Our customers pot and bond electronic modules with two-part epoxy, polyurethane and silicone, mostly by hand. We want to offer them a floor-standing gantry machine that meters, mixes and dispenses the glue.

1. Volume: 120 machines a year.
2. Work: two trays side by side, each up to 280 × 440 mm. The nozzle must reach every point of both, go down to 20 mm above the work surface and clear parts 90 mm high.
3. Housings are filled almost to the rim, so they must not be shaken while the glue is liquid.
4. Horizontal travel at 450 mm/s. The vertical slide must carry 8 kg. The nozzle must return to a point within 0.2 mm.
5. Glue: resin up to 3 Pa·s with soft fillers that settle; hardener down to 0.05 Pa·s. Ratio from 1:1 to 10:1 by volume, held within 5%. Flow from 2 to 10 ml/s, without pauses in a bead.
6. Store at least 25 litres of resin and 8 litres of hardener, and free both of air. Hardener must be taken from its can without open pouring.
7. Mixed glue sets in minutes. Nobody should have to dig cured glue out of parts that we keep.
8. On an emergency stop or loss of power, the glue must stop and the head must not drop.
9. Supply: single-phase 220 V from a 20 A socket; compressed air at 0.5 to 0.7 MPa.
10. Floor space 1.75 × 1.25 m and height 2.0 m, with axes parked and doors shut. At most 400 kg empty. It must roll into place and then stand firmly.
11. One standing operator loads and runs it. Work surface 750 to 950 mm high.

We have sheet-metal, welding, machining, coating and assembly shops. Outside suppliers offer castings, mouldings, extrusions, gears, grinding, heat treatment, circuit boards and standard automation parts.

The designer's answer:

**What the trays and the glue ask for**

Two 280 mm trays with a 20 mm divider need 580 mm of X travel. I take 700 mm in X, 500 mm in Y and 100 mm in Z. The nozzle then works from 12 to 112 mm above the table.

I size X and Y for 500 mm/s, Z for 300 mm/s, and all three for 5 m/s². At 10 ml/s and 10:1, the resin pump delivers 9.1 ml/s. At 2 ml/s and 10:1, the hardener pump delivers only 0.18 ml/s. That low end is the hard case for metering.

**What moves, and what stays still**

| Choice | Taken | Alternative | Why the alternative loses |
|---|---|---|---|
| Y motion | Moving bridge, fixed table | Moving table | It accelerates housings full of liquid glue |
| Bridge drive | A screw on each side | One screw, free far side | The nozzle is up to 832 mm from the driven side, whose guide blocks sit 55 mm apart; 0.02 mm of give becomes 0.3 mm |
| Metering | Gear pumps | Piston pumps | A 200 ml piston is empty after 20 s at 10 ml/s |
| Pump place | Under the table | On the head | Each pump with its drive weighs about 7 kg; two exceed 8 kg |
| Mixing | Driven rotor | Static mixer | The viscosities differ 60:1, which asks for a long tube and more pressure |

The table stands at 830 mm. Two phenolic bars locate the trays: one along the back, one between them. The console is at the right, with the tanks behind it, so the operator reaches trays and controls from the front.

**A frame that carries the gantry**

The frame is welded from 40 × 40 × 2 mm tube. An 8 mm steel subplate takes the M6 screws of four 80 × 80 mm posts, which clamp the 1.5 mm stainless skin under their feet.

The bridge is 110 mm high. A full 8 kg head hangs 176 mm ahead of its screw: 78 N × 0.176 m = 14 N m of twist, before the Z module's own weight. Three closed chambers behind the two rails resist it.

**Screws and motors**

All axes use 16 mm ball screws and 400 W servos of 1.27 N m. Thrust is 2π × 1.27 × 0.9 / lead.

| Axis | Lead | Thrust | Needed at 5 m/s² |
|---|---|---|---|
| Y, two screws | 10 mm | 2 × 718 N | 80 kg, with screws and rotors counted in: 400 N |
| X | 20 mm | 359 N | about 17 kg: 85 N, plus screw and rotor |
| Z | 10 mm | 718 N | about 10 kg, lifted: 148 N |

The X screw runs free over as much as 819 mm. Taken as a plain 16 mm bar hinged at both ends, it whirls at about 2,900 rpm, so I allow 80% of that, 2,300 rpm. A 10 mm lead needs 2,700 rpm at 450 mm/s; a 20 mm lead needs 1,350.

Two 7001 angular-contact bearings take each screw's thrust. The far end floats in a 6000 bearing. Each Y module and the Z module has one wide size 15 rail; X has two narrow ones.

Limit sensors stand 1 mm past each end of travel and urethane buffers 8 mm past. Z has a 1.3 N m spring brake; head and slider, about 10 kg, turn its screw back with only 98 N × 0.010 m / 2π = 0.16 N m.

**Metering at 10:1**

Both pumps have 20-tooth, module 1.5 gears, 20 mm wide for resin and 10 mm for hardener: 5.7 and 2.8 ml a turn. At the hard case the hardener pump turns at 4 rpm. A 10:1 reducer lets its motor run at 40.

The relief valves open at 25 bar, where the resin pump needs 2.5 MPa × 5.7 ml / 2π = 2.3 N m. A direct servo gives 1.27 N m; through the reducer it gives 11.4. Pressure sensors stop both pumps at 20 bar. I estimate 14 bar for the thickest resin at full flow, still to be tested.

Ground plates leave 0.015 mm of side play on each side of a gear. A drain keeps each shaft seal at the tank's feed pressure.

**Keeping resin and hardener apart**

Each component passes its own needle valve and its own channel to the nose of a stainless neck. They meet in a disposable mixer tube, 380 mm long, with a screw-on rotor. Solvent and then air flush it through the hardener channel.

A 20 mm air cylinder with an 8 mm rod shuts each needle with 264 mm² × 0.5 MPa = 132 N. Glue at 25 bar lifts a 6 mm needle with at most 71 N. The force lies on 14 mm² of acetal seat, 9 MPa. A worn seat is drawn out with an M5 screw.

**Tanks**

The tanks hold 27.8 and 9.4 litres. The hardener's shell is 310 mm high; at 300 mm its upper float would stop the filling at 7.9 litres. Each is degassed through its own trap and vacuum-pump head, then put under 1 bar of air for dosing. A paddle stirs the resin; whether it keeps up the fillers, also in the 48 mm below it, is to be tested. Vacuum draws hardener from its can through a hose.

**Making 120 a year**

| Pieces | Material | Process and what it asks |
|---|---|---|
| Frame | S235 tube | Sawn, jig-drilled, welded, powder-coated; rivet nuts follow the coat |
| Doors, most panels, console shell | DC01 sheet | Laser-cut, folded where needed; no shape-bound tools |
| Posts, module bases, covers | 6063 | Extruded; Y and Z bases share a section, 209 m a year; rail seats are milled |
| Sliders, saddles, plates, valve body | 6061 | Milled and anodised |
| Needles, neck, mixer shaft | 303 | Turned; needle stems and shaft journals ground |
| Needle seats and guides | Acetal | Turned |
| Tank shells, bottoms, rims, lids | 304 | Laser-cut; shells rolled and seam-welded |
| Pump plates and cases | Cast iron | Milled; sealing faces ground |
| Pump gears; shafts | 420; 42CrMo4 | Gears hobbed, shafts turned; both hardened and ground |
| Locating bars | Phenolic laminate | Sawn and counterbored |

Motors, reducers, screws, rails, bearings, drag chains, cylinders, mixers, the flow meter and switchgear are bought. One small board switches the brake and air valves.

**Cables and hoses**

Axis cables rise inside the front posts. A 24-link chain follows the left module and a 35-link chain lies on the bridge. Air tubes and the mixer cable loop over the Z motor. Cables and one air tube fill the chains, so the glue hoses arch freely from a mast to the head.

**Assembly and service**

1. Weld and coat the cabinet; fit castors, feet, switchgear, pumps and tanks.
2. Lay the skin and screw down the posts.
3. Build each axis module aside. Level the left Y module as the datum; the dowelled bridge sets the right one parallel, and its screws are tightened last.
4. Fit Z and the valve, then the chains, hoses, panels and doors, and last the control plate.
5. Calibrate by weighing shots.

The valve comes off with two screws and returns on two dowels. Windows above the needle seals and a weep hole in the neck show leaks.

**Check against the brief**

| Need | Verdict |
|---|---|
| Trays, nozzle height | Met: the 700 × 500 mm field passes both trays by 78 mm at the left, 42 at the right, 54 in front and 6 behind; nozzle 12 to 112 mm, for 20 and 90 asked |
| Still housings | The table is fixed; sway of the frame as the bridge starts and stops is to be tested |
| 450 mm/s; 8 kg | Met: 3,000 rpm × 10 mm = 500 mm/s in Y, half the rpm in X; 8 kg by thrust, brake and guides (78 N × 0.116 m / 0.055 m = 165 N a block, against several kN for size 15) |
| Return within 0.2 mm | Not shown: 0.02 mm of give at the X blocks moves the nozzle 0.18 mm; to be tested with preloaded blocks |
| Flow 2 to 10 ml/s | Pump speeds suffice: at most 96 rpm for resin and, at 1:1, 106 for hardener, where the drives give 260; gears need no pause to refill; pressure to be tested |
| Ratio within 5% | To be tested; most at risk at 10:1 and 2 ml/s, where calibration alone doesn't secure it and a flow meter corrects the hardener pump |
| Storage, degassing, closed filling | Volumes met to the brim, 27.8 and 9.4 litres, and by sum to the upper floats: resin 5.56 dm² × 4.61 dm = 25.6 litres, hardener 3.02 dm² × 2.71 dm = 8.2 litres; the usable volumes are to be tested; closed filling met; degassing to be tested |
| No cured glue in kept parts | Mixing stays in the disposable tube; flushing of the neck's nose to be tested |
| Safe stop | Missed if a power cut also stops the compressor: the brake holds the head, but the needles stay shut only while air lasts, and their springs are still to be worked out; stopping time to be tested |
| Supply | 2.5 kW / 220 V = 11.4 A estimated in work, but 19.8 A with every load at its rating; the drives' power factor is still to be worked into the first sum; to be tested. Air: needles shut at 0.5 MPa |
| Space, parked | To be checked with guards and curtain; without them about 1.57 × 1.12 m, 1.83 m high |
| Mass, rolling, standing | About 343 kg by the drawn pieces, which leaves 57 kg for guards, curtain, cables and hoses; to be weighed with them; 400 kg on three of the four 150 kg castors is 133 kg each; firm standing on the four levelling feet to be tested |
| Work surface, one operator | Met: 830 mm on castors, about 838 on the feet, for 750 to 950; trays start 250 mm behind the front edge, loading to be tried with the curtain |
| 120 a year | Hours a machine still to be worked out against the shops' capacity |

Weak spots, all still open:

- The nozzle hangs up to 495 mm below the X screw, on blocks 55 mm apart, so any give there grows ninefold. The blocks must be ordered with preload, which the parts list doesn't name yet; if that isn't enough, the X slider must be longer.
- Thin hardener slips back through the pump gaps: an estimated 0.04 ml/s at 2 bar, a fifth of the 0.18 ml/s at the hard case. Calibration must cover that point. If warmth or pressure then shifts the slip by a quarter, the ratio is off by 0.01 / 0.18 = 5.6%, so a gear flow meter on the hardener pump's inlet corrects the pump's speed. What slips back stays inside the pump, so the meter counts only what leaves it: at 0.02 ml a pulse, nine pulses a second at the hard case.
- The needles need air to stay shut; if the air fails, only the stopped pumps hold the glue. A power cut can stop the compressor too, so the cylinders need springs that shut the needles against 71 N. To be tested: under 132 N − 71 N = 61 N is left to open them, and the seats bear over (132 + 71) N / 14 mm² = 14.5 MPa. Still to be worked out: a spring that gives over 71 N with the needle shut and stays well under 132 N with it 4 mm open, and the room for it in the yoke.
- The bars are 20 mm high, so a program must lift the nozzle over them. The controller needs a barred zone there, still to be set up.
- The glue hoses swing outside the parked outline as the head moves right.
- The gantry has no guard on any side. Each site needs a risk assessment, and the machine itself needs fixed guards at the left and back, an interlocked guard at the right, where the tanks are filled, and a light curtain in front of the table; interlock and curtain trip the safety relay. The right guard must enclose the swinging hoses, and the curtain's distance follows from the stopping time, so both may cost floor space.

The model that follows doesn't yet have the guards, light curtain or needle springs. No machine can go to a customer until they are in and tested.

design.py (build123d, millimetres) builds the pieces and their assembly, and ends with product, the parts list, where each made piece names the folder of its shop programs. Part 1 of 6:

FILE: design.py
"""Floor-standing gantry dispenser for two-part glue. X runs along the bridge, Y along the side modules, Z is upright."""

import functools
import math
from contextlib import contextmanager

from build123d import *


# ---- Cabinet ----
TABLE_W, FRAME_W, DEPTH, TABLE_Z = 1200, 1520, 1000, 830
TUBE, TUBE_WALL, TUBE_R, SMALL_TUBE = 40, 2, 3, 25
FRAME_Z, SKIN_T = 105, 1.5
SUBPLATE_T, FLOOR_T, FLOOR_EDGE = 8, 2.5, 25
SUBPLATE_WINDOWS = [(400, 125), (890, 125), (400, 860), (645, 860), (890, 860)]  # clear of the posts and the working field
SILL_Z, TOP_Z = FRAME_Z + TUBE, TABLE_Z - SKIN_T
LINTEL_Z, FLOOR_Z = TOP_Z - TUBE, SILL_Z + FLOOR_T
OPENING_H = LINTEL_Z - SILL_Z
BEARER_X, SLEEPER_X = (240, 1050), (600, TABLE_W - TUBE / 2)
PAD_L, PAD_W, PAD_T = 195, 110, 12
FOOT_AT, FOOT_D, CASTER_AT, CASTER_HOLES, CASTER_TRAIL, WHEEL_D, AXLE_DROP = (20, 38), 80, (150, 60), (50, 50), 28, 64, 61
FOOT_LIFT = 26  # it stands on its castors, with the feet wound up
THIN, PANEL_T, GAP = 1.5, 2, 3
EDGE_BREAK = 0.3  # on cut edges that lie open to the hand; those that a cutter or the tumbler breaks are drawn square
TAB, TAB_T = 40, 3
DOOR_W, DOOR_H, DOOR_D = 556, OPENING_H - 2 * GAP, 20
PIVOT_IN, PIVOT_Y, DOOR_SWING, CONSOLE_DOOR_SWING = 14, 11, 120, 112
LATCH_AT, CONSOLE_LATCH_AT, LATCH_CUT, LATCH_SCREWS, LATCH_PIVOT = (650, 460), (1262, 554), (22, 66), 80, 22
BREAKER_BAY, SPARE_BAY, AIR_BAY = (329, 684, 122, 102, 70), (168, 684, 104, 102, 70), (402, 374, 266, 192, 110)  # y, z, width, height, depth
BREAKER_AT, REGULATOR_AT = (12, -4), (30, 14)
LOOM_PORT, HOSE_PORTS, PORT_D = (150, 700), ((635, 240), (745, 240)), 90
LOOM_HANGER_X = 450
BAR, REAR_BAR_X, REAR_BAR_Y, CROSS_BAR_X, BAR_L, BAR_HOLES = 20, 232, 700, 660, 660, (60, 330, 600)

# ---- Console ----
CONSOLE_W, CONSOLE_FRONT_Z, CONSOLE_TOP_Z, SLOPE = FRAME_W - TABLE_W, 965, 1200, 45
CONSOLE_D = 400
CONSOLE_X = TABLE_W + CONSOLE_W / 2
SLOPE_RUN = (CONSOLE_TOP_Z - CONSOLE_FRONT_Z) / math.tan(math.radians(SLOPE))
SLOPE_L = SLOPE_RUN / math.cos(math.radians(SLOPE))
JAMB, HEADER_Z, CONSOLE_BAR_L = 10, 938, CONSOLE_W - 4 * THIN
CONSOLE_DOOR_W, CONSOLE_DOOR_H = 296, HEADER_Z - SILL_Z - SMALL_TUBE - 2 * GAP
CONSOLE_DOOR_Z = HEADER_Z - GAP - CONSOLE_DOOR_H / 2
SCREEN_AT, SCREEN, SCREEN_CUT, SCREEN_HOLES = (138, 112), (220, 156), (192, 138), (208, 120)
DIAL_AT, DIAL, DIAL_CUT, DIAL_HOLES = ((89, 252), (178, 252)), (60, 100), (53, 81), 90
BUTTON_U, BUTTON_V, BUTTON_HOLE = 279, (72, 137, 202, 267), 22.4
DESK_SCREWS = [(13 + 98 * i, 16 + 100 * j) for i in range(4) for j in range(4) if i in (0, 3) or j in (0, 3)]
TOWER_AT, TOWER_HOLES = (1485, 285), 30
FAN_AT, FAN_HOLES, AIR_INLET_Z, VENT_L = (250, 1000), 105, 280, 88
DOOR_EARTH_AT, WALL_EARTH_AT, EARTH_BOW = (1460, 260), (60, 480), 70  # the door's earth wire hangs in a bow along the hinge
BACKPLATE_X, BACKPLATE_Z, BACKPLATE_W, BACKPLATE_H, BACKPLATE_SPAN, BACKPLATE_BARS = 1376, 554, 260, 750, 236, (-363, -65, 363)
BACKPLATE_SCREWS = [(side * BACKPLATE_SPAN / 2, z) for z in BACKPLATE_BARS for side in (-1, 1)]
BACKPLATE_Y = CONSOLE_D - THIN - SMALL_TUBE
BOARD_AT, BOARD, BOARD_HOLES, BOARD_LIFT = (82, 40), (80, 120), (70, 110), 8
BOARD_T, BOARD_R, BOARD_PLUG_Y, BOARD_OUTPUTS, BOARD_SUPPLY_X, BOARD_INPUT_X = 1.6, 2, 44, (-24, -8, 8, 24), -20, 16
# Switchgear: width, height, depth and places on the backplate
SWITCHGEAR = {"Servo drive": (40, 160, 135, [(x, y) for y in (255, 40) for x in (-105, -55, -5)]),
              "Power supply": (63, 125, 113, [(82, 255)]),
              "PLC": (110, 90, 75, [(-70, -135)]),
              "Motion controller": (125, 90, 45, [(62, -135)]),
              "Safety relay": (23, 100, 112, [(-112, -280)]),
              "Contactor": (45, 77, 86, [(-70, -280), (-20, -280)]),
              "Vacuum relay": (28, 44, 60, [(82, 140)]),
              "Terminal strip": (110, 45, 45, [(68, -298), (68, -228)])}

# ---- Posts ----
POST, POST_H, POST_X, POST_Y = 80, 315, (160, 1130), (280, 860)
SLOT_PITCH, SLOT_W, SLOT_ROOM, SLOT_LIP, SLOT_DEPTH, POST_CORE = 40, 8.2, 16, 4, 12, 46
CABLE_SLOT, CABLE_SLOT_R, CABLE_SLOT_DEPTH, CABLE_SLOT_Z = (72, 18), 8, 28, 198
SIDE_EXIT_Z, SIDE_EXIT_D = 275, 15  # for the foot switch and the sensors
PLATE_L, PLATE_T, PLATE_HOLES = 120, 12, (40, 100)
POST_Z = TABLE_Z + PLATE_T
CAP_Z = POST_Z + POST_H + PLATE_T

# ---- Linear modules: x along the screw from the motor's face, z toward the cover ----
END_T, WALL, BED, BED_T, WALL_TOP, SKIRT, ROOF, COVER_T = 12, 8, -35, 10, 8, 20, 26, 2
CARRIAGE_L, CARRIAGE_TOP, WING_UNDER, EAR_TOP, EAR_W, GUIDE_H = 110, 18, 10, 38, 10, 16
BLOCK_AT, RAIL_FROM, RAIL_PITCH, RAIL_END = 27.5, 78, 40, 15
LEDGE_H, RAIL_PLAY, RAIL_RELIEF, SUPPORT_SEAT = 2.5, 0.02, 0.3, (38, 62, 8)  # milled shoulders place the rails; a pocket in them seats the bearing housing
SUPPORT_FROM, SUPPORT_TO, SUPPORT_HALF, SUPPORT_FOOT, SUPPORT_SCREWS, RETAINER_T, RETAINER_HOLES = 57, 76, 20, -3, (67, 26), 4, 30
SUPPORT_DOWELS, END_DOWELS = [(SUPPORT_SCREWS[0], side * 14) for side in (-1, 1)], [(side * 27, BED - BED_T / 2) for side in (-1, 1)]
SUPPORT_FACE = SUPPORT_FROM + 0.2  # the bearings stand proud, so the retainer clamps them
SCREW_D, NUT_D, NUT_L, NUT_FLANGE, NUT_PCD, COUPLING_AT, SHAFT_END = 16, 28, 47, 10, 38, 18, 35  # SFU16 ball screw
LOCKNUT_L, HOME = 8, 144
# From 500 mm/s the bridge (80 kg with its screws and rotors, 10 J) brakes in 4 mm and the loaded X slider in 5, with 3 ms of delay.
LIMIT, OVERRUN = 1, 8  # past each end of travel: the limit sensor, then the buffers
# Unbraked, the bridge squeezes its four buffers (280 N/mm each) by 4.2 mm; metal would meet at 5.
BUFFER_D, BUFFER_L, BUFFERS = 12, 18, [(side * 27.5, 13) for side in (-1, 1)]
SERVO, SERVO_PILOT, SERVO_PCD, SERVO_SHAFT, SERVO_FLANGE = 60, 50, 70, 14, 8  # 60 mm servo flange
SERVO_L, BRAKE_SERVO_L, COVER_SCREW_X, COVER_SCREW_Y, SENSOR_Z = 104, 136, 71, 15, 1
X_TRAVEL, Y_TRAVEL, Z_TRAVEL = 700, 500, 100
SIDE_GROOVES, SPARE_SENSOR_HOLES = (-33, -9), (150, 350, 550)


class Module:
    """The sizes of one linear module; stands is where its carriage is drawn."""

    def __init__(self, axis, half, bottom, length, travel, stands, lead, rails, ear_pitch, sensors):
        self.axis, self.half, self.bottom, self.length, self.travel, self.stands, self.lead, self.rails = axis, half, bottom, length, travel, stands, lead, rails
        self.twin = len(rails) == 2
        self.end = length - END_T
        self.stations = [RAIL_FROM + RAIL_END + RAIL_PITCH * k for k in range(int((self.end - RAIL_FROM - 2 * RAIL_END) // RAIL_PITCH) + 1)]
        self.rows = (0,) if self.twin else (-11.5, 11.5)  # MGN15 and MGW15 rails
        self.rail_half = 7.5 if self.twin else 21
        self.shoulders = (rails[0] - self.rail_half - (RAIL_PLAY if self.twin else RAIL_RELIEF), rails[-1] + self.rail_half + RAIL_PLAY)  # each rail bears on one
        self.block_holes = (20, 25) if self.twin else (20, 45)
        self.rail_thread, self.block_screw = (3, 35) if self.twin else (4, 30)
        self.rail_screws = [(x, y + row) for x in self.stations for y in rails for row in self.rows]
        self.block_screws = [(at + x, rail + y) for at in (-BLOCK_AT, BLOCK_AT) for rail in rails for x, y in grid(*self.block_holes)]
        self.ear_screws = grid(ear_pitch, 2 * half - 2 + EAR_W)
        self.ear_dowels = [(0, side * (half - 1 + EAR_W / 2)) for side in (-1, 1)]
        self.end_screws = [(side * (half - WALL / 2), z) for side in (-1, 1) for z in (-4.5, bottom + 6)]
        self.sensors = list(zip((HOME - CARRIAGE_L / 2 - LIMIT, HOME, HOME + travel + CARRIAGE_L / 2 + LIMIT), sensors))
        self.range = [HOME - OVERRUN - stands, HOME + travel + OVERRUN - stands]  # from buffer to buffer


def grid(a, b, at=(0, 0)):
    """The four corners of a hole pattern."""
    return [(at[0] + i * a / 2, at[1] + j * b / 2) for i in (-1, 1) for j in (-1, 1)]


def polar(r, angle):
    return (r * math.cos(math.radians(angle)), r * math.sin(math.radians(angle)))


def circle_of(pcd, count=4, first=45):
    return [polar(pcd / 2, first + 360 * k / count) for k in range(count)]


YM = Module("Y", 40, -45, 737, Y_TRAVEL, 515, 10, (0,), 80, (-1, -1, -1))
XM = Module("X", 55, -70, 1040, X_TRAVEL, 150, 20, (-30.5, 30.5), 60, (1, 1, 1))
ZM = Module("Z", 40, -45, 337, Z_TRAVEL, 165, 10, (0,), 80, (1, -1, 1))
SHORT_ROD_L, STOP_ROD_L = (room - CARRIAGE_L / 2 - OVERRUN - BUFFER_L for room in (HOME - END_T, XM.end - HOME - X_TRAVEL))

# ---- Gantry ----
Y_FACE, X_FACE, Z_FACE = 240, 148, 1554
Y_AXIS_Z, BRIDGE_Y = CAP_Z - YM.bottom, Y_FACE + YM.stands
SADDLE_L, SADDLE_W, SADDLE_T, SADDLE_X = 380, 96, 10, (295, 1035)
RISER_L, RISER_W, RISER_H, RISER_BOLT_Y, RISER_BOLTS = 360, 40, 20, 38, (-20, 70, 160)
RISER_DOWELS, RISER_DOWEL_L, Z_DOWELS = (-60, 130), 30, (30, 305)
SADDLE_Z = Y_AXIS_Z + EAR_TOP
X_AXIS_Y, X_AXIS_Z = BRIDGE_Y - 12, SADDLE_Z + SADDLE_T + RISER_H + XM.half
HEAD_X = X_FACE + XM.stands
ADAPTER_T, ADAPTER_Z, Z_BOLTS = 12, (1226, 1537), (40, 110, 314)
ADAPTER_Y = X_AXIS_Y - EAR_TOP
Z_AXIS_Y = ADAPTER_Y - ADAPTER_T + ZM.bottom
Y_BOLTS = [y + side * PLATE_HOLES[1] / 2 - Y_FACE for y in POST_Y for side in (-1, 1)][1:]

# ---- Drag chains ----
CHAIN_W, CHAIN_H, CHAIN_WALL, CHAIN_PITCH, CHAIN_SCREWS, SHELF_T = 54, 26, 3, 40, (14, 24), 5
Y_CHAIN_X, Y_CHAIN_FROM, Y_TRAY_Y, Y_TRAY_Z, Y_TRAY_W, Y_TRAY_SCREWS, Y_TRAY_SCREW_Z = 77, 340, (280, 990), 1163, 73, (100, 280, 460, 640), -28
X_CHAIN_Y, X_CHAIN_FROM, X_TRAY_L, X_TRAY_W, X_TRAY_SCREWS = X_AXIS_Y + 48, 185, 1000, 70, (60, 360, 660, 960)
CHAIN_BEND, X_TRAY_Z = 45, X_AXIS_Z + XM.half


class Chain:
    """A drag chain as drawn: links on the tray, of which some never lift; the headings of those in the loop; links in the upper run; the rise to its moving end."""

    def __init__(self, axis, lower, lying, loop, upper, rise):
        self.axis, self.lower, self.lying, self.loop, self.upper, self.rise, self.pins = axis, lower, lying, loop, upper, rise, None
        self.pins = self.laid(self.headings())

    @staticmethod
    def laid(headings):
        pins = [(0, 0)]
        for heading in headings:
            pins.append(tuple(a + b for a, b in zip(pins[-1], polar(CHAIN_PITCH, heading))))
        return pins

    def headings(self, travel=0):
        """Of all links: one rolls through the loop for each two pitches of travel, and the upper run sags to meet it."""
        rolled, sag = travel / (2 * CHAIN_PITCH), 0
        for _ in range(40):
            table = [0, *self.loop, 180 - sag, 180 - sag]
            stages = [min(max(k + 1 - self.lower - rolled, 0), len(self.loop) + 1) for k in range(self.lower + len(self.loop) + self.upper - 1)]
            headings = [table[int(s)] + s % 1 * (table[int(s) + 1] - table[int(s)]) for s in stages] + [180]
            run, rise = self.laid(headings)[-1]
            sag += math.degrees((self.rise - rise) / ((self.upper - rolled) * CHAIN_PITCH))
            rolled += (self.pins[-1][0] + travel - run) / (2 * CHAIN_PITCH) if self.pins else 0
        return headings

    def bends(self, travel=0):
        headings = self.headings(travel)
        return {k: headings[k] - headings[k - 1] for k in range(self.lying, len(headings) - 1)}


Y_CHAIN = Chain("y", 15, 10, (24, 61, 86, 94, 119, 156), 3, 182)
X_CHAIN = Chain("x", 16, 15, (28, 66, 104, 142), 15, ADAPTER_Z[1] + SHELF_T - X_TRAY_Z - THIN)
Y_SHELF_SCREWS = ((30, -12), (60, -12))

# ---- Mixing valve: from the middle of the body's lower back edge ----
HEAD_PLATE_T, VALVE_Z = 10, 1328
VALVE_Y = Z_AXIS_Y - EAR_TOP - HEAD_PLATE_T
VALVE_W, VALVE_D, VALVE_H, VALVE_BOLTS, VALVE_GRIP = 76, 90, 70, ((-8, 48), (8, 48)), 81
NEEDLE_X, NEEDLE_Y, MIXER_Y, INLET_Z = 17, -73, -33, 40
VALVE_DOWELS = ((-30, 48), (30, 48))  # a refitted valve has its nozzle within 0.1 mm of where it was
NEEDLE_D, NEEDLE_L, NEEDLE_LIFT, GALLERY_Z, GALLERY_D, OUTLET_X, OUTLET_D = 6, 63, 4, 12, 5, 7, 3
SEAT_Z, SEAT_H, SEAT_D, SEAT_BORE, SEAT_CONE = 22, 5, 10, 4, 0.9  # the needle's 130 N lie on 14 mm2 of cone, 9 MPa
GLAND_D, GLAND_L, ROD_SEAL_L, YOKE_BORE, YOKE_WEB = 14, 6, 4, 12, 4
CYLINDER, CYLINDER_H, CYLINDER_HOLES, AIR_PORTS, YOKE_H = 34, 62, 12, (13, 52), 34
STROKE_LEFT = 1  # the needle seats before the piston bottoms, so the air presses it shut
ACCESS_D = 22  # plugged holes to the couplings' screws
STAND, STAND_H, MIXER_PILOT, MIXER_PCD, MIXER_MOTOR_L = 44, 80, 30, 46, 78
STAND_SPIGOT, SPIGOT_L, SPINDLE_BEARING, SPINDLE_SPAN = 26, 3, (19, 6), 30  # stand and neck are let into the body; two 626 bearings
SPIGOT_RELIEF, SPINDLE_FLOAT = 0.3, 0.2  # the stand seats on its foot alone
NECK_D, NECK_PITCH, NECK_L, NECK_FLANGE, NECK_FLANGE_T, NECK_PCD = 22.225, 1.814, 30, 44, 6, 35  # 7/8-14 UNF mixer thread
NOSE_Z, SPINDLE_Z = SPIGOT_L - NECK_L, VALVE_H - SPIGOT_L
MIXER_SEAL, PORT_RING_SEAT = (9, 2.5), (6, 0.75)  # rotary seal in the neck's nose; O-ring 4 x 1 round each outlet
MIXER_L = 380  # the nozzle works from 12 to 112 mm above the table, and stays 4 mm off it at the buffers
MIXER_SHAFT_D, MIXER_SHAFT_TOP, ROTOR_THREAD_L, CHECK_VALVE_L = 6, 121, 10, 30
G18, G14, G38 = (9.728, 0.907), (13.157, 1.337), (16.662, 1.337)  # ISO 228 pipe threads

# ---- Tanks ----
TANK_A, TANK_A_D, TANK_A_H = (1345, 865), 270, 500
TANK_B, TANK_B_D, TANK_B_H = (1385, 535), 200, 310  # 8.2 litres at the upper float; the lid's screws pass just under those of the hose clamp
TANK_Z, TANK_WALL, TANK_BOTTOM, RIM, LID_T, SEAL_T = 432, 2, 5, 17, 8, 2
LEG_W, LEG_FLANGE, LEG_T, LEG_HOLES, LEG_SPAN = 90, 35, 5, (22, 60), {"A": 120, "B": 85}
MAST_AT, HOSE_CLAMP_Z, HOSE_CLAMP_H, HOSE_CLAMP_SCREWS, HOSE_STANDOFF = (1494, 690), 772, 50, ((-13, 0), (13, 0)), 23
HOSE_LANES = {17: 0, 13: -16, 8: 13}  # resin, hardener, solvent: outside diameter and place in the bundle
SOCKET_D, SOCKET_L = 24, 20
SIDE_PORTS = ((-63, 465), (-133, 470), (-133, 60))  # angle and height: funnel, top and bottom of the level tube
LID_PORTS = {"filter": (60, -80), "gauge": (-8, -105), "rear gauge": (-52, 76), "sight glass": (-74, -72), "float": (100, 30), "safety": (62, 85)}
LID_B_PORTS = {"filter": (0, 20), "gauge": (55, 0), "float": (-55, 0), "safety": (-40, 58)}
FILLER_B, FILL_COCK_B, FLOAT_CLEAR = (25, -55), (-40, -50), 20
STIR_SEAT_D, STIR_SEAT_H, GEARHEAD_PCD, GEARHEAD_H = 116, 95, 104, 65
STIR_COUPLING_Z, STIR_ACCESS, PADDLE_T = 34, (44, 74), 3
STIR_SEAT_PCD, STIR_SHAFT_D, STIR_SHAFT_L, PADDLE, PADDLE_HOLES, PADDLE_FLAT = 76, 15, 530, (160, 60), (15, 45), 5.5

# ---- Gear pumps: z along the drive from the reducer's face ----
PUMP_X, PUMP_Y, PUMP_H = 800, {"A": 800, "B": 530}, 50
GEAR_M, GEAR_TEETH, GEAR_W, BACKLASH, GEAR_PLAY, PUMP_SHAFT, SHAFT_PLAY = 1.5, 20, {"A": 20, "B": 10}, 0.1, 0.015, 12, 0.03  # 5.7 and 2.8 cc a turn
TIP_PLAY = 0.05  # more than a gear floats on its shaft and journals, so its tips never bear on the case
GEAR_CENTRES = GEAR_M * GEAR_TEETH
BRACKET_L, FRONT_T, REAR_T, PUMP_PLATE, BRACKET_FOOT = 62, 20, 38, (94, 68), 12
GEAR_Z = BRACKET_L + FRONT_T
PUMP_BOLTS, PUMP_DOWELS = grid(66, 48, (GEAR_CENTRES / 2, 0)), ((-24, 0), (54, 6))
PUMP_PORTS = ((GEAR_CENTRES / 2, 13), (GEAR_CENTRES / 2, -13))
MESH_GROOVE, MESH_GROOVE_DEPTH, MESH_LAND = (7, 13, 2), 2, 3.6  # glue that is shut in between the meshing teeth leaves to the outlet, and they refill from the inlet
MESH_GROOVES = [(GEAR_CENTRES / 2, side * (MESH_LAND + MESH_GROOVE[1]) / 2) for side in (-1, 1)]
DRAIN_D, DRAIN_L, DRAIN_SPOT, DRAIN_LEAN = 2.5, 20, (5, 2.5), 37  # the drill starts on a spot face that is square to it
DRAIN_TURN = math.degrees(math.atan2(PUMP_PORTS[0][1], PUMP_PORTS[0][0]))
BRACKET_BOLTS = grid(112, 40, (GEAR_CENTRES / 2, BRACKET_L / 2))
KEY, KEY_L, KEY_SEAT, KEYWAY_TO, KEY_Z, IDLER_FROM, SHAFTS_TO = 4, 8, 3.5, 7.8, GEAR_Z + 5, GEAR_Z - 11, GEAR_Z + 30  # DIN 6885 key
LONG_IDLER_TO = SHAFTS_TO + GEAR_W["A"] - GEAR_W["B"]
RELIEF_BAR, RELIEF_L, RELIEF_SIDE_Z, RELIEF_RETURN, SENSOR_PORT, SENSOR_L, RETURN_Z = 25, 66, 47, (32, 24), 22, 60, 10
METER_L, METER_PLUG = {"A": 0, "B": 40}, (54, 24)  # only the hardener pump has a flow meter, on its inlet
VACUUM_AT, VACUUM_HOLES, POT_AT, POT_HOLES, MANIFOLD_AT, MANIFOLD_HOLES = (330, 800), (150, 110), (950, 330), (110, 110), (330, 420), (110, 40)
FEED_AT, FEED_HOLES, POT_H, PURGE_TEE = (480, 420), (64, 40), 250, (30, 50)

# ---- Fasteners ----
PITCH = {3: 0.5, 4: 0.7, 5: 0.8, 6: 1, 8: 1.25, 16: 2}
CLEARANCE = {3: 3.4, 4: 4.5, 5: 5.5, 6: 6.6, 8: 9}
COUNTERBORE = {3: 6, 4: 8, 5: 9.5, 6: 11, 8: 14}
CAP_HEAD = {3: (5.5, 2.5), 4: (7, 3), 5: (8.5, 4), 6: (10, 5), 8: (13, 6)}
RIVET_NUT, RIVET_NUT_L = {3: 5, 4: 6, 5: 7, 6: 9}, {3: 9, 4: 10, 5: 11, 6: 15}
TIGHT, SNUG = 0.01, 0.005  # m5 and k5 shafts in their bearings, m6 dowels
DOWEL_D, DOWEL_SLIP, DOWEL_L, DOWEL_IN = 5, 5.05, 12, 7  # ISO 2338: pressed into one piece; it slips into the other, unless both are reamed together
# These have their dowel holes finish-reamed while they are screwed together on the bench
REAMED_TOGETHER = [["Left saddle", "Riser"], ["Right saddle", "Riser"], ["Riser", "X base"], ["Z adapter", "X slider"], ["Z adapter", "Z base"], ["Head plate", "Valve body"],
                   *[[f"Pump {key} case", f"Pump {side} plate"] for key in "AB" for side in ("front", "rear")]]
BUTTON_HEAD = {3: (5.7, 1.65, 2), 4: (7.6, 2.2, 2.5), 5: (9.5, 2.75, 3)}

UP, DOWN, RIGHT, LEFT, BACK, FRONT = (0, 0, 1), (0, 0, -1), (1, 0, 0), (-1, 0, 0), (0, 1, 0), (0, -1, 0)
CUT = Mode.SUBTRACT
STEEL, SHEET, STAINLESS, ALU, PROFILE, ALU_SHEET = "mild steel S235", "steel DC01", "stainless steel 304", "aluminium 6061-T6", "aluminium 6063-T6", "aluminium 5052-H32"
WHITE, ANODISED, POLISHED, BLACK, GREY = "#e4edf2 paint", "anodised aluminium", "polished stainless steel", "black plastic", "grey plastic"


# ================= Features =================

PIECES, MAKERS, noted = {}, {}, {}


def piece(name, **entry):
    """Lists a piece. Its solid keeps the holes, folds and threads that were put into it, for the programs."""

    def listed(maker):
        @functools.cache
        @functools.wraps(maker)
        def build():
            noted.update(holes=[], folds=[], threads=[], undrilled=None, section=None, gauge=None)
            part = maker()
            part.features = dict(noted)
            return part

        PIECES[name], MAKERS[name] = entry, build
        return build

    return listed


def made(name, material, finish, **more):
    return piece(name, folder=name.lower().replace(" ", "_"), material=material, finish=finish, **more)


def bought(name, sold_as, finish, grams, **more):
    return piece(name, bought=sold_as, finish=finish, grams=grams, **more)


def on(at=(0, 0, 0), z=UP, x=None):
    """A place with its z axis, and its x axis where that matters."""
    return Plane(at, x_dir=x or (BACK if abs(Vector(z).X) > 0.99 else Vector(RIGHT) - Vector(z) * Vector(z).X), z_dir=z).location


def level(points, z):
    return [(x, y, z) for x, y in points]


def across(x, points):
    return [(x, y, z) for y, z in points]


def mirrored(half):
    """A symmetric outline from its right half."""
    return [*half, *[(-a, b) for a, b in reversed(half)]]


def block(x0, x1, y0, y1, z0, z1, mode=Mode.ADD):
    with Locations((min(x0, x1), min(y0, y1), min(z0, z1))):
        Box(abs(x1 - x0), abs(y1 - y0), abs(z1 - z0), align=Align.MIN, mode=mode)


def rod(d, length, at=(0, 0, 0), way=UP, mode=Mode.ADD):
    with Locations(on(at, way)):
        Cylinder(d / 2, length, align=(Align.CENTER, Align.CENTER, Align.MIN), mode=mode)


def pad(w, h, r, length, at=(0, 0, 0), way=UP, mode=Mode.ADD):
    """A rounded rectangle, extruded."""
    with BuildSketch(Plane(on(at, way))) as outline:
        RectangleRounded(w, h, r)
    extrude(outline.sketch, length, dir=way, mode=mode)


def hexagon(flats, length, at=(0, 0, 0), way=UP, mode=Mode.ADD):
    with BuildSketch(Plane(on(at, way))) as outline:
        RegularPolygon(flats / 2, 6, major_radius=False)
    extrude(outline.sketch, length, dir=way, mode=mode)


def prism(corners, length, plane=Plane.XY, mode=Mode.ADD):
    with BuildSketch(plane) as outline:
        Polygon(*corners, align=None)
    extrude(outline.sketch, length, dir=plane.z_dir, mode=mode)


def turned(profile, at=(0, 0, 0), way=UP, mode=Mode.ADD):
    """A profile of (radius, height), revolved."""
    frame = Plane(on(at, way))
    with BuildSketch(Plane(at, x_dir=frame.x_dir, z_dir=-frame.y_dir)) as outline:
        Polygon(*profile, align=None)
    revolve(outline.sketch, Axis(at, way), mode=mode)


def ring(bore, d, length, at=(0, 0, 0), way=UP):
    turned([(bore / 2, 0), (d / 2, 0), (d / 2, length), (bore / 2, length)], at, way)


def thread(size, length, at=(0, 0, 0), way=UP, male=True):
    d, pitch = size if isinstance(size, tuple) else (size, PITCH[size])
    noted["threads"].append({"male": male, "d": d, "pitch": pitch, "from": list(at), "to": list(Vector(at) + Vector(way) * length)})


def stud(size, length, at=(0, 0, 0), way=DOWN):
    rod(size[0] if isinstance(size, tuple) else size, length, at, way)
    thread(size, length, at, way)


def holes(part, mouths, way, d, depth, end="through", sink=None, lead=0, fit=False, tap=None, deeper=1):
    """Holes that end "through", "flat" or in the drill's "point". sink: a counterbore; lead: a chamfer; fit: reamed or bored H7; tap: the pitch; deeper: how far the drill goes past the reamer."""
    r = d / 2
    profile = [(0, 0)] + ([(sink[0] / 2, 0), (sink[0] / 2, sink[1]), (r, sink[1])] if sink else [(r + lead, 0), (r, lead)] if lead else [(r, 0)]) + [(r, depth)]
    drill, drilled = round(d - tap + 0.001, 1) if tap else d - 0.2 if fit else d, depth
    if end == "point" and (tap or fit):
        drilled += 3 * tap if tap else deeper
        profile += [(drill / 2, z) for z in sorted({depth, drilled})]
    profile.append((0, drilled + (drill / 2 * math.tan(math.radians(20)) if end == "point" else 0)))
    if noted["undrilled"] is None:
        noted["undrilled"] = part.part
    with BuildPart(mode=Mode.PRIVATE) as cutter:
        turned(profile)
    with Locations(*[on(at, way) for at in mouths]):
        add(cutter.part, mode=CUT)
    for at in mouths:
        noted["holes"].append(dict(at=tuple(at), way=tuple(way), d=d, depth=depth, end=end, sink=sink, lead=lead, fit=fit, tap=tap, drill=drill, drilled=drilled))
        if tap:
            thread((d, tap), depth, at, way, male=False)


def tapped(part, mouths, way, size, depth, blind=False):
    d, pitch = size if isinstance(size, tuple) else (size, PITCH[size])
    holes(part, mouths, way, d, depth, "point" if blind else "through", tap=pitch)


def cleared(part, mouths, way, size, depth, sunk=0):
    holes(part, mouths, way, CLEARANCE[size], depth, sink=(COUNTERBORE[size], sunk) if sunk else None)


def dowelled(part, mouths, way, d=DOWEL_D, deeper=1):
    holes(part, mouths, way, d, DOWEL_IN, "point", fit=True, deeper=deeper)


def filed(part, axis, ends=(0, -1)):
    """The cut ends along an axis, where no cutter follows saw or laser, have their edges broken with a file."""
    if noted["undrilled"] is None:
        noted["undrilled"] = part.part
    faces = part.faces().filter_by(axis).group_by(axis)
    chamfer([edge for end in ends for edge in faces[end].edges()], EDGE_BREAK)


def extruded(section, x0, x1):
    """A length of a section that is drawn on Plane.XY, laid along x."""
    noted["section"] = section
    extrude(Plane.YZ.offset(x0) * section, x1 - x0, dir=RIGHT)


def blank(x0, x1, y0, y1, t, r=0):
    """The flat of a sheet piece."""
    noted["gauge"] = t
    if r:
        pad(x1 - x0, y1 - y0, r, t, ((x0 + x1) / 2, (y0 + y1) / 2, 0))
    else:
        block(x0, x1, y0, y1, 0, t)


def pierce(centres, d):
    with Locations(*centres):
        Cylinder(d / 2, 40, mode=CUT)


def window(centres, w, h, r=1):
    with BuildSketch() as outline:
        with Locations(*centres):
            RectangleRounded(w, h, r)
    extrude(outline.sketch, 20, both=True, mode=CUT)


def fold(a, b, length, angle=90):
    """A flange folded up from the flat's edge a to b, which has the flat on its left; inside radius one thickness."""
    t, edge = noted["gauge"], Vector(b) - Vector(a)
    out = edge.normalized().cross(Vector(UP))
    arc = lambda r, turn: Vector(0, 2 * t) + Vector(polar(r, turn - 90))
    leg = Vector(polar(length, angle))
    with BuildSketch(Plane(Vector(a), x_dir=out, z_dir=-edge)) as section:
        with BuildLine():
            for r in (t, 2 * t):
                ThreePointArc(arc(r, 0), arc(r, angle / 2), arc(r, angle))
            Line(arc(t, 0), arc(2 * t, 0))
            Polyline(arc(t, angle), arc(t, angle) + leg, arc(2 * t, angle) + leg, arc(2 * t, angle))
        make_face()
    extrude(section.sketch, edge.length, dir=edge.normalized())
    noted["folds"].append(dict(a=a, b=b, length=length, angle=angle))


def pan(w, h, depth, t=THIN):
    """A tray of four flanges, by its outside sizes."""
    # The corners are welded shut after folding; they are drawn open
    x, y = w / 2 - 2 * t, h / 2 - 2 * t
    blank(-x, x, -y, y, t)
    for side in (1, -1):
        fold((side * x, -side * (y - 0.5)), (side * x, side * (y - 0.5)), depth - 2 * t)
    for side in (1, -1):
        fold((side * (x - 0.5), side * y), (-side * (x - 0.5), side * y), depth - 2 * t)


def square_tube(length, size=TUBE, mitred=False):
    with BuildSketch() as section:
        RectangleRounded(size, size, TUBE_R)
        RectangleRounded(size - 2 * TUBE_WALL, size - 2 * TUBE_WALL, TUBE_R - TUBE_WALL, mode=CUT)
    extruded(section.sketch, 0, length)
    if mitred:
        for x, way in ((0, 1), (length, -1)):
            prism([(x, -size / 2), (x + way * size, size / 2), (x, size / 2)], size, Plane.XY.offset(-size / 2), CUT)


# ================= Frame, table and panels =================

DOOR_PIVOTS = (TUBE + GAP + PIVOT_IN, TABLE_W - TUBE - GAP - PIVOT_IN)
CONSOLE_PIVOT = CONSOLE_X + CONSOLE_DOOR_W / 2 - PIVOT_IN
FOOT_SCREWS = [at for x in POST_X for y in POST_Y for at in grid(*PLATE_HOLES, (x, y))]
BAR_SCREWS = [(REAR_BAR_X + s, REAR_BAR_Y) for s in BAR_HOLES] + [(CROSS_BAR_X, REAR_BAR_Y - BAR / 2 - s) for s in BAR_HOLES]
PUMP_SCREWS = [(PUMP_X + z, y + x) for y in PUMP_Y.values() for x, z in BRACKET_BOLTS]
FLOOR_SCREWS = grid(*VACUUM_HOLES, VACUUM_AT) + grid(*POT_HOLES, POT_AT)[::3] + grid(*MANIFOLD_HOLES, MANIFOLD_AT)[::3] + grid(*FEED_HOLES, FEED_AT)[::3]
BREAKER_SCREWS, REGULATOR_SCREWS = [(-BREAKER_AT[0], BREAKER_AT[1] + y) for y in (-38, 38)], [(x - REGULATOR_AT[0], REGULATOR_AT[1] + 40) for x in (-28, 28)]
DIAL_SCREWS = [(u, v + side * DIAL_HOLES / 2) for u, v in DIAL_AT for side in (-1, 1)]
CABLE_DROPS = [(x, POST_Y[0]) for x in POST_X]
LEG_SCREWS = {key: [(at[0] + side * (LEG_SPAN[key] - LEG_HOLES[0]), at[1] + k * LEG_HOLES[1] / 2) for side in (-1, 1) for k in (-1, 1)] for key, at in (("A", TANK_A), ("B", TANK_B))}


def tab_places(span):
    return grid(span - 2 * TUBE - TAB, OPENING_H - TAB, (span / 2, SILL_Z + OPENING_H / 2))


@made("Front sill", STEEL, WHITE)
def make_front_sill():
    with BuildPart() as p:
        square_tube(FRAME_W, mitred=True)
        holes(p, [(x, PIVOT_Y - TUBE / 2, TUBE / 2) for x in DOOR_PIVOTS], DOWN, RIVET_NUT[5], TUBE_WALL)
    return p.part


@made("Rear sill", STEEL, WHITE)
def make_rear_sill():
    with BuildPart() as p:
        square_tube(FRAME_W, mitred=True)
    return p.part


@made("End sill", STEEL, WHITE)
def make_end_sill():
    with BuildPart() as p:
        square_tube(DEPTH, mitred=True)
        holes(p, [(x, 0, -TUBE / 2) for x in (FOOT_AT[1], DEPTH - FOOT_AT[1])], UP, 18, TUBE_WALL)  # room for the feet's stems
    return p.part


@made("Front lintel", STEEL, WHITE)
def make_front_lintel():
    with BuildPart() as p:
        square_tube(TABLE_W, mitred=True)
        holes(p, [(x, PIVOT_Y - TUBE / 2, -TUBE / 2) for x in DOOR_PIVOTS], UP, RIVET_NUT[5], TUBE_WALL)
    return p.part


@made("Rear lintel", STEEL, WHITE)
def make_rear_lintel():
    with BuildPart() as p:
        square_tube(TABLE_W, mitred=True)
    return p.part


@made("End lintel", STEEL, WHITE)
def make_end_lintel():
    with BuildPart() as p:
        square_tube(DEPTH, mitred=True)
    return p.part


@made("Upright", STEEL, WHITE)
def make_upright():
    with BuildPart() as p:
        square_tube(OPENING_H)
        filed(p, Axis.X)
    return p.part


@made("Hose mast", STEEL, WHITE)
def make_hose_mast():  # the glue hoses rise from its clamp
    with BuildPart() as p:
        square_tube(OPENING_H)
        holes(p, [(HOSE_CLAMP_Z - FLOOR_Z, u, TUBE / 2) for u, _ in HOSE_CLAMP_SCREWS], DOWN, RIVET_NUT[5], TUBE_WALL)
    return p.part


@made("Cross tube", STEEL, WHITE)
def make_cross_tube():
    with BuildPart() as p:
        square_tube(DEPTH - 2 * TUBE)
    return p.part


@made("Corner pad", STEEL, WHITE)
def make_corner_pad():
    with BuildPart() as p:
        blank(0, PAD_L, 0, PAD_W, PAD_T, TUBE_R)
        tapped(p, level([FOOT_AT], PAD_T), DOWN, 16, PAD_T)
        tapped(p, level(grid(*CASTER_HOLES, CASTER_AT), PAD_T), DOWN, 6, PAD_T)
    return p.part


@made("Floor sheet", STEEL, WHITE)
def make_floor_sheet():
    with BuildPart() as p:
        blank(FLOOR_EDGE, TABLE_W - FLOOR_EDGE, FLOOR_EDGE, DEPTH - FLOOR_EDGE, FLOOR_T)
        window(grid(TABLE_W - TUBE, DEPTH - TUBE, (TABLE_W / 2, DEPTH / 2)), TUBE + 8, TUBE + 8, 3)
        pierce(PUMP_SCREWS, RIVET_NUT[6])
        pierce(FLOOR_SCREWS, RIVET_NUT[5])
    return p.part


@made("Tank deck", STEEL, WHITE)
def make_tank_deck():
    with BuildPart() as p:
        blank(TABLE_W - 12, FRAME_W - 6, CONSOLE_D + 4, DEPTH - TUBE - 4, FLOOR_T, 3)
        pierce(LEG_SCREWS["A"] + LEG_SCREWS["B"], RIVET_NUT[6])
    return p.part


@made("Subplate", STEEL, WHITE)
def make_subplate():
    with BuildPart() as p:
        blank(TUBE, TABLE_W - TUBE, TUBE, DEPTH - TUBE, SUBPLATE_T, 5)
        window(SUBPLATE_WINDOWS, 215, 130, 20)
        pierce(CABLE_DROPS, POST_CORE)
        tapped(p, level(FOOT_SCREWS + BAR_SCREWS, SUBPLATE_T), DOWN, 6, SUBPLATE_T)
    return p.part


@made("Table skin", STAINLESS, POLISHED)
def make_table_skin():
    with BuildPart() as p:
        blank(TUBE_R, TABLE_W - TUBE_R, TUBE_R, DEPTH - TUBE_R, SKIN_T, 2)
        pierce(CABLE_DROPS, POST_CORE)
        pierce(FOOT_SCREWS + BAR_SCREWS, 7.5)
    return p.part


@made("Corner tab", STEEL, WHITE)
def make_corner_tab():
    with BuildPart() as p:
        blank(-TAB / 2, TAB / 2, -TAB / 2, TAB / 2, TAB_T, 4)
        pierce([(0, 0)], RIVET_NUT[5])
    return p.part


@made("Mullion", STEEL, WHITE)
def make_mullion():  # both doors shut on it
    with BuildPart() as p:
        blank(-30, 30, -OPENING_H / 2, OPENING_H / 2, TAB_T)
        pierce([(-18, 0)], CLEARANCE[4])
    return p.part


def side_panel(span):
    blank(TUBE + GAP, span - TUBE - GAP, SILL_Z + GAP, LINTEL_Z - GAP, THIN, 2)
    pierce(tab_places(span), 6.5)


@made("Left panel", SHEET, WHITE)
def make_left_panel():
    with BuildPart() as p:
        side_panel(DEPTH)
        for y, z, w, h, _ in (BREAKER_BAY, SPARE_BAY, AIR_BAY):
            window([(y, z)], w, h)
    return p.part


@made("Rear panel", SHEET, WHITE)
def make_rear_panel():
    with BuildPart() as p:
        side_panel(TABLE_W)
        window([(TABLE_W / 2 + x, 240 + 16 * k) for x in (-300, 300) for k in range(8)], 160, 6, 2.5)
    return p.part


@made("Partition", SHEET, WHITE)
def make_partition():
    with BuildPart() as p:
        blank(TUBE, DEPTH - TUBE, SILL_Z, LINTEL_Z, THIN, 4)
        pierce([LOOM_PORT, *HOSE_PORTS], PORT_D)
    return p.part


@made("Loom hanger", SHEET, WHITE)
def make_loom_hanger():  # carries the axis cables under the table
    (y, z), half = LOOM_PORT, PORT_D / 2 + 12
    with BuildPart() as p:
        blank(y - half, y + half, z - half, TOP_Z - SUBPLATE_T, THIN, 4)
        pierce([LOOM_PORT], PORT_D)
    return p.part


def bay(sizes):
    pan(sizes[2] + 2 * THIN, sizes[3] + 2 * THIN, sizes[4])


@made("Breaker bay", SHEET, WHITE)
def make_breaker_bay():
    with BuildPart() as p:
        bay(BREAKER_BAY)
        pierce([(42, 25), (42, -25)], 16)
        pierce(BREAKER_SCREWS, RIVET_NUT[3])
    return p.part


@made("Spare bay", SHEET, WHITE)
def make_spare_bay():
    with BuildPart() as p:
        bay(SPARE_BAY)
    return p.part


@made("Air bay", SHEET, WHITE)
def make_air_bay():
    with BuildPart() as p:
        bay(AIR_BAY)
        pierce([(-105, REGULATOR_AT[1]), (90, -55)], 16)
        pierce(REGULATOR_SCREWS, RIVET_NUT[3])
    return p.part


def door(part, w, h, hinged, latch=None):
    """Seen from inside; hinged: the side of the pivots."""
    pan(w, h, DOOR_D)
    if latch:
        window([latch], *LATCH_CUT)
        pierce([(latch[0], latch[1] + side * LATCH_SCREWS / 2) for side in (-1, 1)], CLEARANCE[3])
    for side, way in ((1, FRONT), (-1, BACK)):
        holes(part, [(hinged * (w / 2 - PIVOT_IN), side * h / 2, PIVOT_Y)], way, 6.3, THIN)


LEFT_DOOR_X, RIGHT_DOOR_X, DOOR_Z = TUBE + GAP + DOOR_W / 2, TABLE_W - TUBE - GAP - DOOR_W / 2, SILL_Z + OPENING_H / 2


@made("Left door", SHEET, WHITE)
def make_left_door():
    with BuildPart() as p:
        door(p, DOOR_W, DOOR_H, 1)
    return p.part


@made("Right door", SHEET, WHITE)
def make_right_door():
    with BuildPart() as p:
        door(p, DOOR_W, DOOR_H, -1, (RIGHT_DOOR_X - LATCH_AT[0], LATCH_AT[1] - DOOR_Z))
    return p.part


@made("Locating bar", "phenolic laminate", "#d9660f plastic")
def make_locating_bar():
    with BuildPart() as p:
        block(0, BAR_L, -BAR / 2, BAR / 2, -BAR / 2, BAR / 2)
        holes(p, [(x, 0, BAR / 2) for x in BAR_HOLES], DOWN, CLEARANCE[6], BAR, sink=(13, BAR / 2))
    return p.part


# ================= Console =================

@made("Console door", SHEET, WHITE)
def make_console_door():
    with BuildPart() as p:
        door(p, CONSOLE_DOOR_W, CONSOLE_DOOR_H, -1, (CONSOLE_X - CONSOLE_LATCH_AT[0], CONSOLE_LATCH_AT[1] - CONSOLE_DOOR_Z))
    return p.part


def console_side(hand):
    """The wall under the hood, with the door's jamb folded on its front edge."""
    under = THIN / math.cos(math.radians(SLOPE))
    top, front = CONSOLE_TOP_Z - THIN, 2 * THIN
    knee = top - CONSOLE_FRONT_Z + under
    noted["gauge"] = THIN
    prism([(hand * y, z) for y, z in ((front, SILL_Z), (CONSOLE_D, SILL_Z), (CONSOLE_D, top), (knee + 1, top), (knee - 1, top - 1), (front, CONSOLE_FRONT_Z + front - under))], THIN)
    fold(*[(hand * front, z) for z in (HEADER_Z - 0.5, SILL_Z)[::hand]], JAMB - front)


@made("Console left wall", SHEET, WHITE)
def make_console_left_wall():
    with BuildPart() as p:
        console_side(1)
        pierce([LOOM_PORT], PORT_D)
    return p.part


@made("Console right wall", SHEET, WHITE)
def make_console_right_wall():
    with BuildPart() as p:
        console_side(-1)
        window([(-FAN_AT[0], z + 11 * k) for z in (FAN_AT[1], AIR_INLET_Z) for k in range(-4, 5)], VENT_L, 6, 2.5)  # air outlet and inlet
        pierce(grid(FAN_HOLES, FAN_HOLES, (-FAN_AT[0], FAN_AT[1])), CLEARANCE[4])
    return p.part


@made("Console back", SHEET, WHITE)
def make_console_back():
    with BuildPart() as p:
        blank(THIN, CONSOLE_W - THIN, SILL_Z, CONSOLE_TOP_Z - THIN, THIN)
        pierce([(CONSOLE_W / 2 + x, 1000) for x in (-30, 0, 30)], 16)
        filed(p, Axis.Y, [0])
    return p.part


@made("Console floor", SHEET, WHITE)
def make_console_floor():
    with BuildPart() as p:
        blank(0, CONSOLE_W - TUBE, TUBE, CONSOLE_D, THIN, 3)
        filed(p, Axis.Y, [-1])
    return p.part


HOOD_SETBACK = 2 * THIN * math.tan(math.radians(SLOPE / 2))
DESK = Pos(TABLE_W, 0, CONSOLE_FRONT_Z) * Rot(SLOPE, 0, 0)
HOOD = DESK * Pos(CONSOLE_W, 0, 0) * Rot(0, 180, 0)


@made("Console hood", SHEET, WHITE)
def make_console_hood():
    low, high = HOOD_SETBACK, SLOPE_L - HOOD_SETBACK
    tower = Plane(HOOD.inverse() * Pos(*TOWER_AT, CONSOLE_TOP_Z))
    with BuildPart() as p:
        blank(0, CONSOLE_W, low, high, THIN)
        window([(CONSOLE_W / 2, SLOPE_L / 2)], CONSOLE_W - 42, SLOPE_L - 50, 4)
        pierce(DESK_SCREWS, RIVET_NUT[3])
        fold((0, low), (CONSOLE_W, low), CONSOLE_FRONT_Z - HEADER_Z - low, 90 - SLOPE)
        fold((CONSOLE_W, high), (0, high), CONSOLE_D - SLOPE_RUN - low, SLOPE)
        cleared(p, [tower.from_local_coords(at) for at in grid(TOWER_HOLES, TOWER_HOLES)], -tower.z_dir, 3, THIN)
        holes(p, [tower.origin], -tower.z_dir, 14, THIN)
    return p.part


@made("Console bar", STEEL, WHITE)
def make_console_bar():  # above and below the door
    with BuildPart() as p:
        square_tube(CONSOLE_BAR_L, SMALL_TUBE)
        for side, way in ((1, DOWN), (-1, UP)):
            holes(p, [(CONSOLE_PIVOT - TABLE_W - 2 * THIN, PIVOT_Y - THIN - SMALL_TUBE / 2, side * SMALL_TUBE / 2)], way, RIVET_NUT[5], TUBE_WALL)
    return p.part


@made("Backplate bar", STEEL, WHITE)
def make_backplate_bar():
    with BuildPart() as p:
        square_tube(CONSOLE_BAR_L, SMALL_TUBE)
        holes(p, [(BACKPLATE_X - TABLE_W - 2 * THIN + side * BACKPLATE_SPAN / 2, -SMALL_TUBE / 2, 0) for side in (-1, 1)], BACK, RIVET_NUT[5], TUBE_WALL)
    return p.part


@made("Control plate", SHEET, WHITE)
def make_control_plate():
    with BuildPart() as p:
        blank(4, CONSOLE_W - 4, 6, 326, PANEL_T, 3)
        window([SCREEN_AT], *SCREEN_CUT)
        window(DIAL_AT, *DIAL_CUT)
        pierce([(BUTTON_U, v) for v in BUTTON_V], BUTTON_HOLE)
        pierce(DESK_SCREWS + grid(*SCREEN_HOLES, SCREEN_AT), 3.6)
        pierce(DIAL_SCREWS, RIVET_NUT[3])
    return p.part


SWITCHGEAR_SCREWS = [(x, y + side * (h / 2 + 6)) for _, h, _, spots in SWITCHGEAR.values() for x, y in spots for side in (-1, 1)]
EARTH_AT = (68, -345)


@made("Backplate", "galvanised steel DX51D", "zinc steel")
def make_backplate():
    with BuildPart() as p:
        blank(-BACKPLATE_W / 2, BACKPLATE_W / 2, -BACKPLATE_H / 2, BACKPLATE_H / 2, PANEL_T, 3)
        pierce(BACKPLATE_SCREWS, 6.5)
        pierce(SWITCHGEAR_SCREWS + [EARTH_AT], RIVET_NUT[4])
        pierce(grid(*BOARD_HOLES, BOARD_AT), RIVET_NUT[3])
    return p.part


@made("Output board", "FR4", "green plastic")
def make_output_board():  # switches the Z brake and the air valves
    with BuildPart() as p:
        pad(*BOARD, BOARD_R, BOARD_T)
        pierce(grid(*BOARD_HOLES), 3.2)
    return p.part


# ================= Posts =================

POST_CORES = grid(SLOT_PITCH, SLOT_PITCH)


def post(part, cable_slot=False):
    """80 x 80 profile with two 8 mm slots a side, along x."""
    face, core = POST / 2, POST_CORE / 2
    slot = mirrored([(SLOT_W / 2, face - SLOT_DEPTH), (SLOT_ROOM / 2, face - SLOT_DEPTH + 4), (SLOT_ROOM / 2, face - SLOT_LIP), (SLOT_W / 2, face - SLOT_LIP), (SLOT_W / 2, face + 1)])
    with BuildSketch() as section:
        RectangleRounded(POST, POST, 3)
        Polygon(*mirrored([(8, -core), (core, -8), (core, 8), (8, core)]), align=None, mode=CUT)
        with PolarLocations(0, 4):
            with GridLocations(SLOT_PITCH, 0, 2, 1):
                Polygon(*slot, align=None, mode=CUT)
            with Locations((0, 31.5)):
                RectangleRounded(18, 11, 2, mode=CUT)
            with Locations((34, 34)):
                RectangleRounded(6, 6, 1.5, mode=CUT)
        with Locations(*POST_CORES):
            Circle(3.4, mode=CUT)
    extruded(section.sketch, 0, POST_H)
    if cable_slot:
        pad(*CABLE_SLOT, CABLE_SLOT_R, CABLE_SLOT_DEPTH, (CABLE_SLOT_Z, 0, face), DOWN, CUT)
        holes(part, [(SIDE_EXIT_Z, 0, -face)], UP, SIDE_EXIT_D, CABLE_SLOT_DEPTH)
    tapped(part, across(0, POST_CORES), RIGHT, 8, 20)
    tapped(part, across(POST_H, POST_CORES), LEFT, 8, 20)


@made("Front post", PROFILE, ANODISED)
def make_front_post():
    with BuildPart() as p:
        post(p, cable_slot=True)
    return p.part


@made("Rear post", PROFILE, ANODISED)
def make_rear_post():
    with BuildPart() as p:
        post(p)
    return p.part

@made("Post plate", ALU, ANODISED)
def make_post_plate():  # foot and cap; the post meets its underside
    with BuildPart() as p:
        pad(POST, PLATE_L, 2, PLATE_T)
        rod(38, PLATE_T, mode=CUT)
        cleared(p, level(POST_CORES, PLATE_T), DOWN, 8, PLATE_T, sunk=8.2)
        cleared(p, level(grid(*PLATE_HOLES), PLATE_T), DOWN, 6, PLATE_T)
    return p.part


# ================= Linear modules =================

def module_base(part, m):
    inside = m.half - WALL
    grooves = [corner for z in SIDE_GROOVES[m.twin:] for corner in ((m.half, z - 1), (m.half - 1, z), (m.half, z + 1))]
    wall = [(m.half, m.bottom), *grooves, (m.half, WALL_TOP), (inside, WALL_TOP), (inside, BED + LEDGE_H)]
    left, right = m.shoulders
    with BuildSketch() as section:
        Polygon(*wall, (right, BED + LEDGE_H), (right, BED), (left, BED), (left, BED + LEDGE_H), *mirrored(wall)[len(wall):], align=None)
        if m.twin:  # three closed chambers make the bridge stiff in twist
            with Locations((0, (BED - BED_T + m.bottom + 5) / 2)):
                with GridLocations((2 * inside + 5) / 3, 0, 3, 1):
                    RectangleRounded((2 * inside - 10) / 3, BED - BED_T - m.bottom - 5, 1, mode=CUT)
    extruded(section.sketch, END_T, m.end)
    if not m.twin:
        pad(*SUPPORT_SEAT, LEDGE_H, (SUPPORT_SCREWS[0], 0, BED), mode=CUT)
    for mouths, way in ((level(SUPPORT_DOWELS, BED), DOWN), (across(END_T, END_DOWELS), RIGHT), (across(m.end, END_DOWELS), LEFT)):
        dowelled(part, mouths, way, DOWEL_SLIP, deeper=0)
    tapped(part, level(m.rail_screws, BED), DOWN, m.rail_thread, BED_T)
    tapped(part, [(SUPPORT_SCREWS[0], side * SUPPORT_SCREWS[1], BED) for side in (-1, 1)], DOWN, 5, BED_T)
    tapped(part, across(END_T, m.end_screws), RIGHT, 4, 10, blind=True)
    tapped(part, across(m.end, m.end_screws), LEFT, 4, 10, blind=True)
    for x, side in m.sensors:
        tapped(part, [(x + k, side * m.half, SENSOR_Z) for k in (-7, 7)], (0, -side, 0), 3, WALL)


@made("Y base", PROFILE, ANODISED)
def make_y_base():
    with BuildPart() as p:
        module_base(p, YM)
        tapped(p, [(x, side * PLATE_HOLES[0] / 2, YM.bottom) for x in Y_BOLTS for side in (-1, 1)], UP, 6, BED_T + LEDGE_H)
        tapped(p, [(x, YM.half, SENSOR_Z) for x in SPARE_SENSOR_HOLES], FRONT, 3, WALL)
        tapped(p, [(x, YM.half, Y_TRAY_SCREW_Z) for x in Y_TRAY_SCREWS], FRONT, 4, WALL)
    return p.part


BRIDGE_BOLTS, BRIDGE_DOWELS = ([x + hand * s for x, hand in zip(SADDLE_X, (1, -1)) for s in row] for row in (RISER_BOLTS, RISER_DOWELS))
X_TRAY_SCREW_Y = X_CHAIN_Y - CHAIN_W / 2 - 6


@made("X base", PROFILE, ANODISED)
def make_x_base():
    with BuildPart() as p:
        module_base(p, XM)
        tapped(p, [(x - X_FACE, -XM.half, X_AXIS_Y - BRIDGE_Y - RISER_BOLT_Y) for x in BRIDGE_BOLTS], BACK, 6, WALL)
        holes(p, [(x - X_FACE, -XM.half, X_AXIS_Y - BRIDGE_Y - RISER_BOLT_Y) for x in BRIDGE_DOWELS], BACK, DOWEL_D, WALL, fit=True)
        tapped(p, [(x, XM.half, X_AXIS_Y - X_TRAY_SCREW_Y) for x in X_TRAY_SCREWS], FRONT, 4, WALL)
        tapped(p, [(X_CHAIN_FROM - X_FACE + s, XM.half, X_AXIS_Y - X_CHAIN_Y + u) for s, u in chain_feet(X_CHAIN, 0)], FRONT, 3, 7, blind=True)
        tapped(p, level(Y_SHELF_SCREWS, XM.bottom), UP, 4, 5)
    return p.part


@made("Z base", PROFILE, ANODISED)
def make_z_base():
    with BuildPart() as p:
        module_base(p, ZM)
        tapped(p, [(x, side * PLATE_HOLES[0] / 2, ZM.bottom) for x in Z_BOLTS for side in (-1, 1)], UP, 6, BED_T + LEDGE_H)
        dowelled(p, [(x, 0, ZM.bottom) for x in Z_DOWELS], UP, deeper=0)
    return p.part


def cover_screws(m):
    return [(x, side * COVER_SCREW_Y, ROOF + COVER_T) for x in (COVER_SCREW_X, m.end + END_T / 2) for side in (-1, 1)]


def module_cover(part, m):
    edge = m.half - 3
    with BuildSketch() as section:
        Polygon(*mirrored([(edge - 9, ROOF), (edge - COVER_T, SKIRT + 1), (edge - COVER_T, SKIRT), (edge, SKIRT), (edge, SKIRT + 2), (edge - 8, ROOF + COVER_T)]), align=None)
        fillet(section.vertices().group_by(Axis.Y)[-1], 8)
    extruded(section.sketch, END_T + 0.5, m.length)
    filed(part, Axis.X)
    cleared(part, cover_screws(m), DOWN, 3, COVER_T)


@made("Y cover", PROFILE, ANODISED)
def make_y_cover():
    with BuildPart() as p:
        module_cover(p, YM)
    return p.part


@made("X cover", PROFILE, ANODISED)
def make_x_cover():
    with BuildPart() as p:
        module_cover(p, XM)
    return p.part


@made("Z cover", PROFILE, ANODISED)
def make_z_cover():
    with BuildPart() as p:
        module_cover(p, ZM)
    return p.part


def motor_plate(part, m):
    prism(mirrored([(m.half, m.bottom), (m.half, SKIRT + 2), (m.half - 8, SERVO / 2 + 1)]), END_T, Plane.YZ)
    holes(part, [(0, 0, 0)], RIGHT, SERVO_PILOT, END_T, fit=True, lead=0.5)
    tapped(part, across(0, circle_of(SERVO_PCD)), RIGHT, 5, END_T)
    tapped(part, across(0, BUFFERS), RIGHT, 4, END_T)
    dowelled(part, across(END_T, END_DOWELS), LEFT)
    cleared(part, across(0, m.end_screws), RIGHT, 4, END_T)


@made("Motor plate", ALU, ANODISED)
def make_motor_plate():
    with BuildPart() as p:
        motor_plate(p, ZM)
    return p.part


@piece("Black motor plate", folder="motor_plate", material=ALU, finish="black anodised aluminium")
def make_black_motor_plate():
    with BuildPart() as p:
        motor_plate(p, YM)
    return p.part


@made("X motor plate", ALU, ANODISED)
def make_x_motor_plate():
    with BuildPart() as p:
        motor_plate(p, XM)
    return p.part


def end_plate(part, m):
    prism(mirrored([(m.half, m.bottom), (m.half, 15), (m.half - 13, ROOF)]), END_T, Plane.YZ)
    holes(part, [(0, 0, 0)], RIGHT, 26, 9.5, "flat", fit=True, lead=0.5)  # the 6000 bearing floats here
    tapped(part, across(0, BUFFERS), RIGHT, 4, END_T)
    dowelled(part, across(0, END_DOWELS), RIGHT)
    cleared(part, across(0, m.end_screws), RIGHT, 4, END_T)
    tapped(part, [(END_T / 2, side * COVER_SCREW_Y, ROOF) for side in (-1, 1)], DOWN, 3, 7, blind=True)


@made("End plate", ALU, ANODISED)
def make_end_plate():
    with BuildPart() as p:
        end_plate(p, YM)
    return p.part


@made("X end plate", ALU, ANODISED)
def make_x_end_plate():
    with BuildPart() as p:
        end_plate(p, XM)
    return p.part
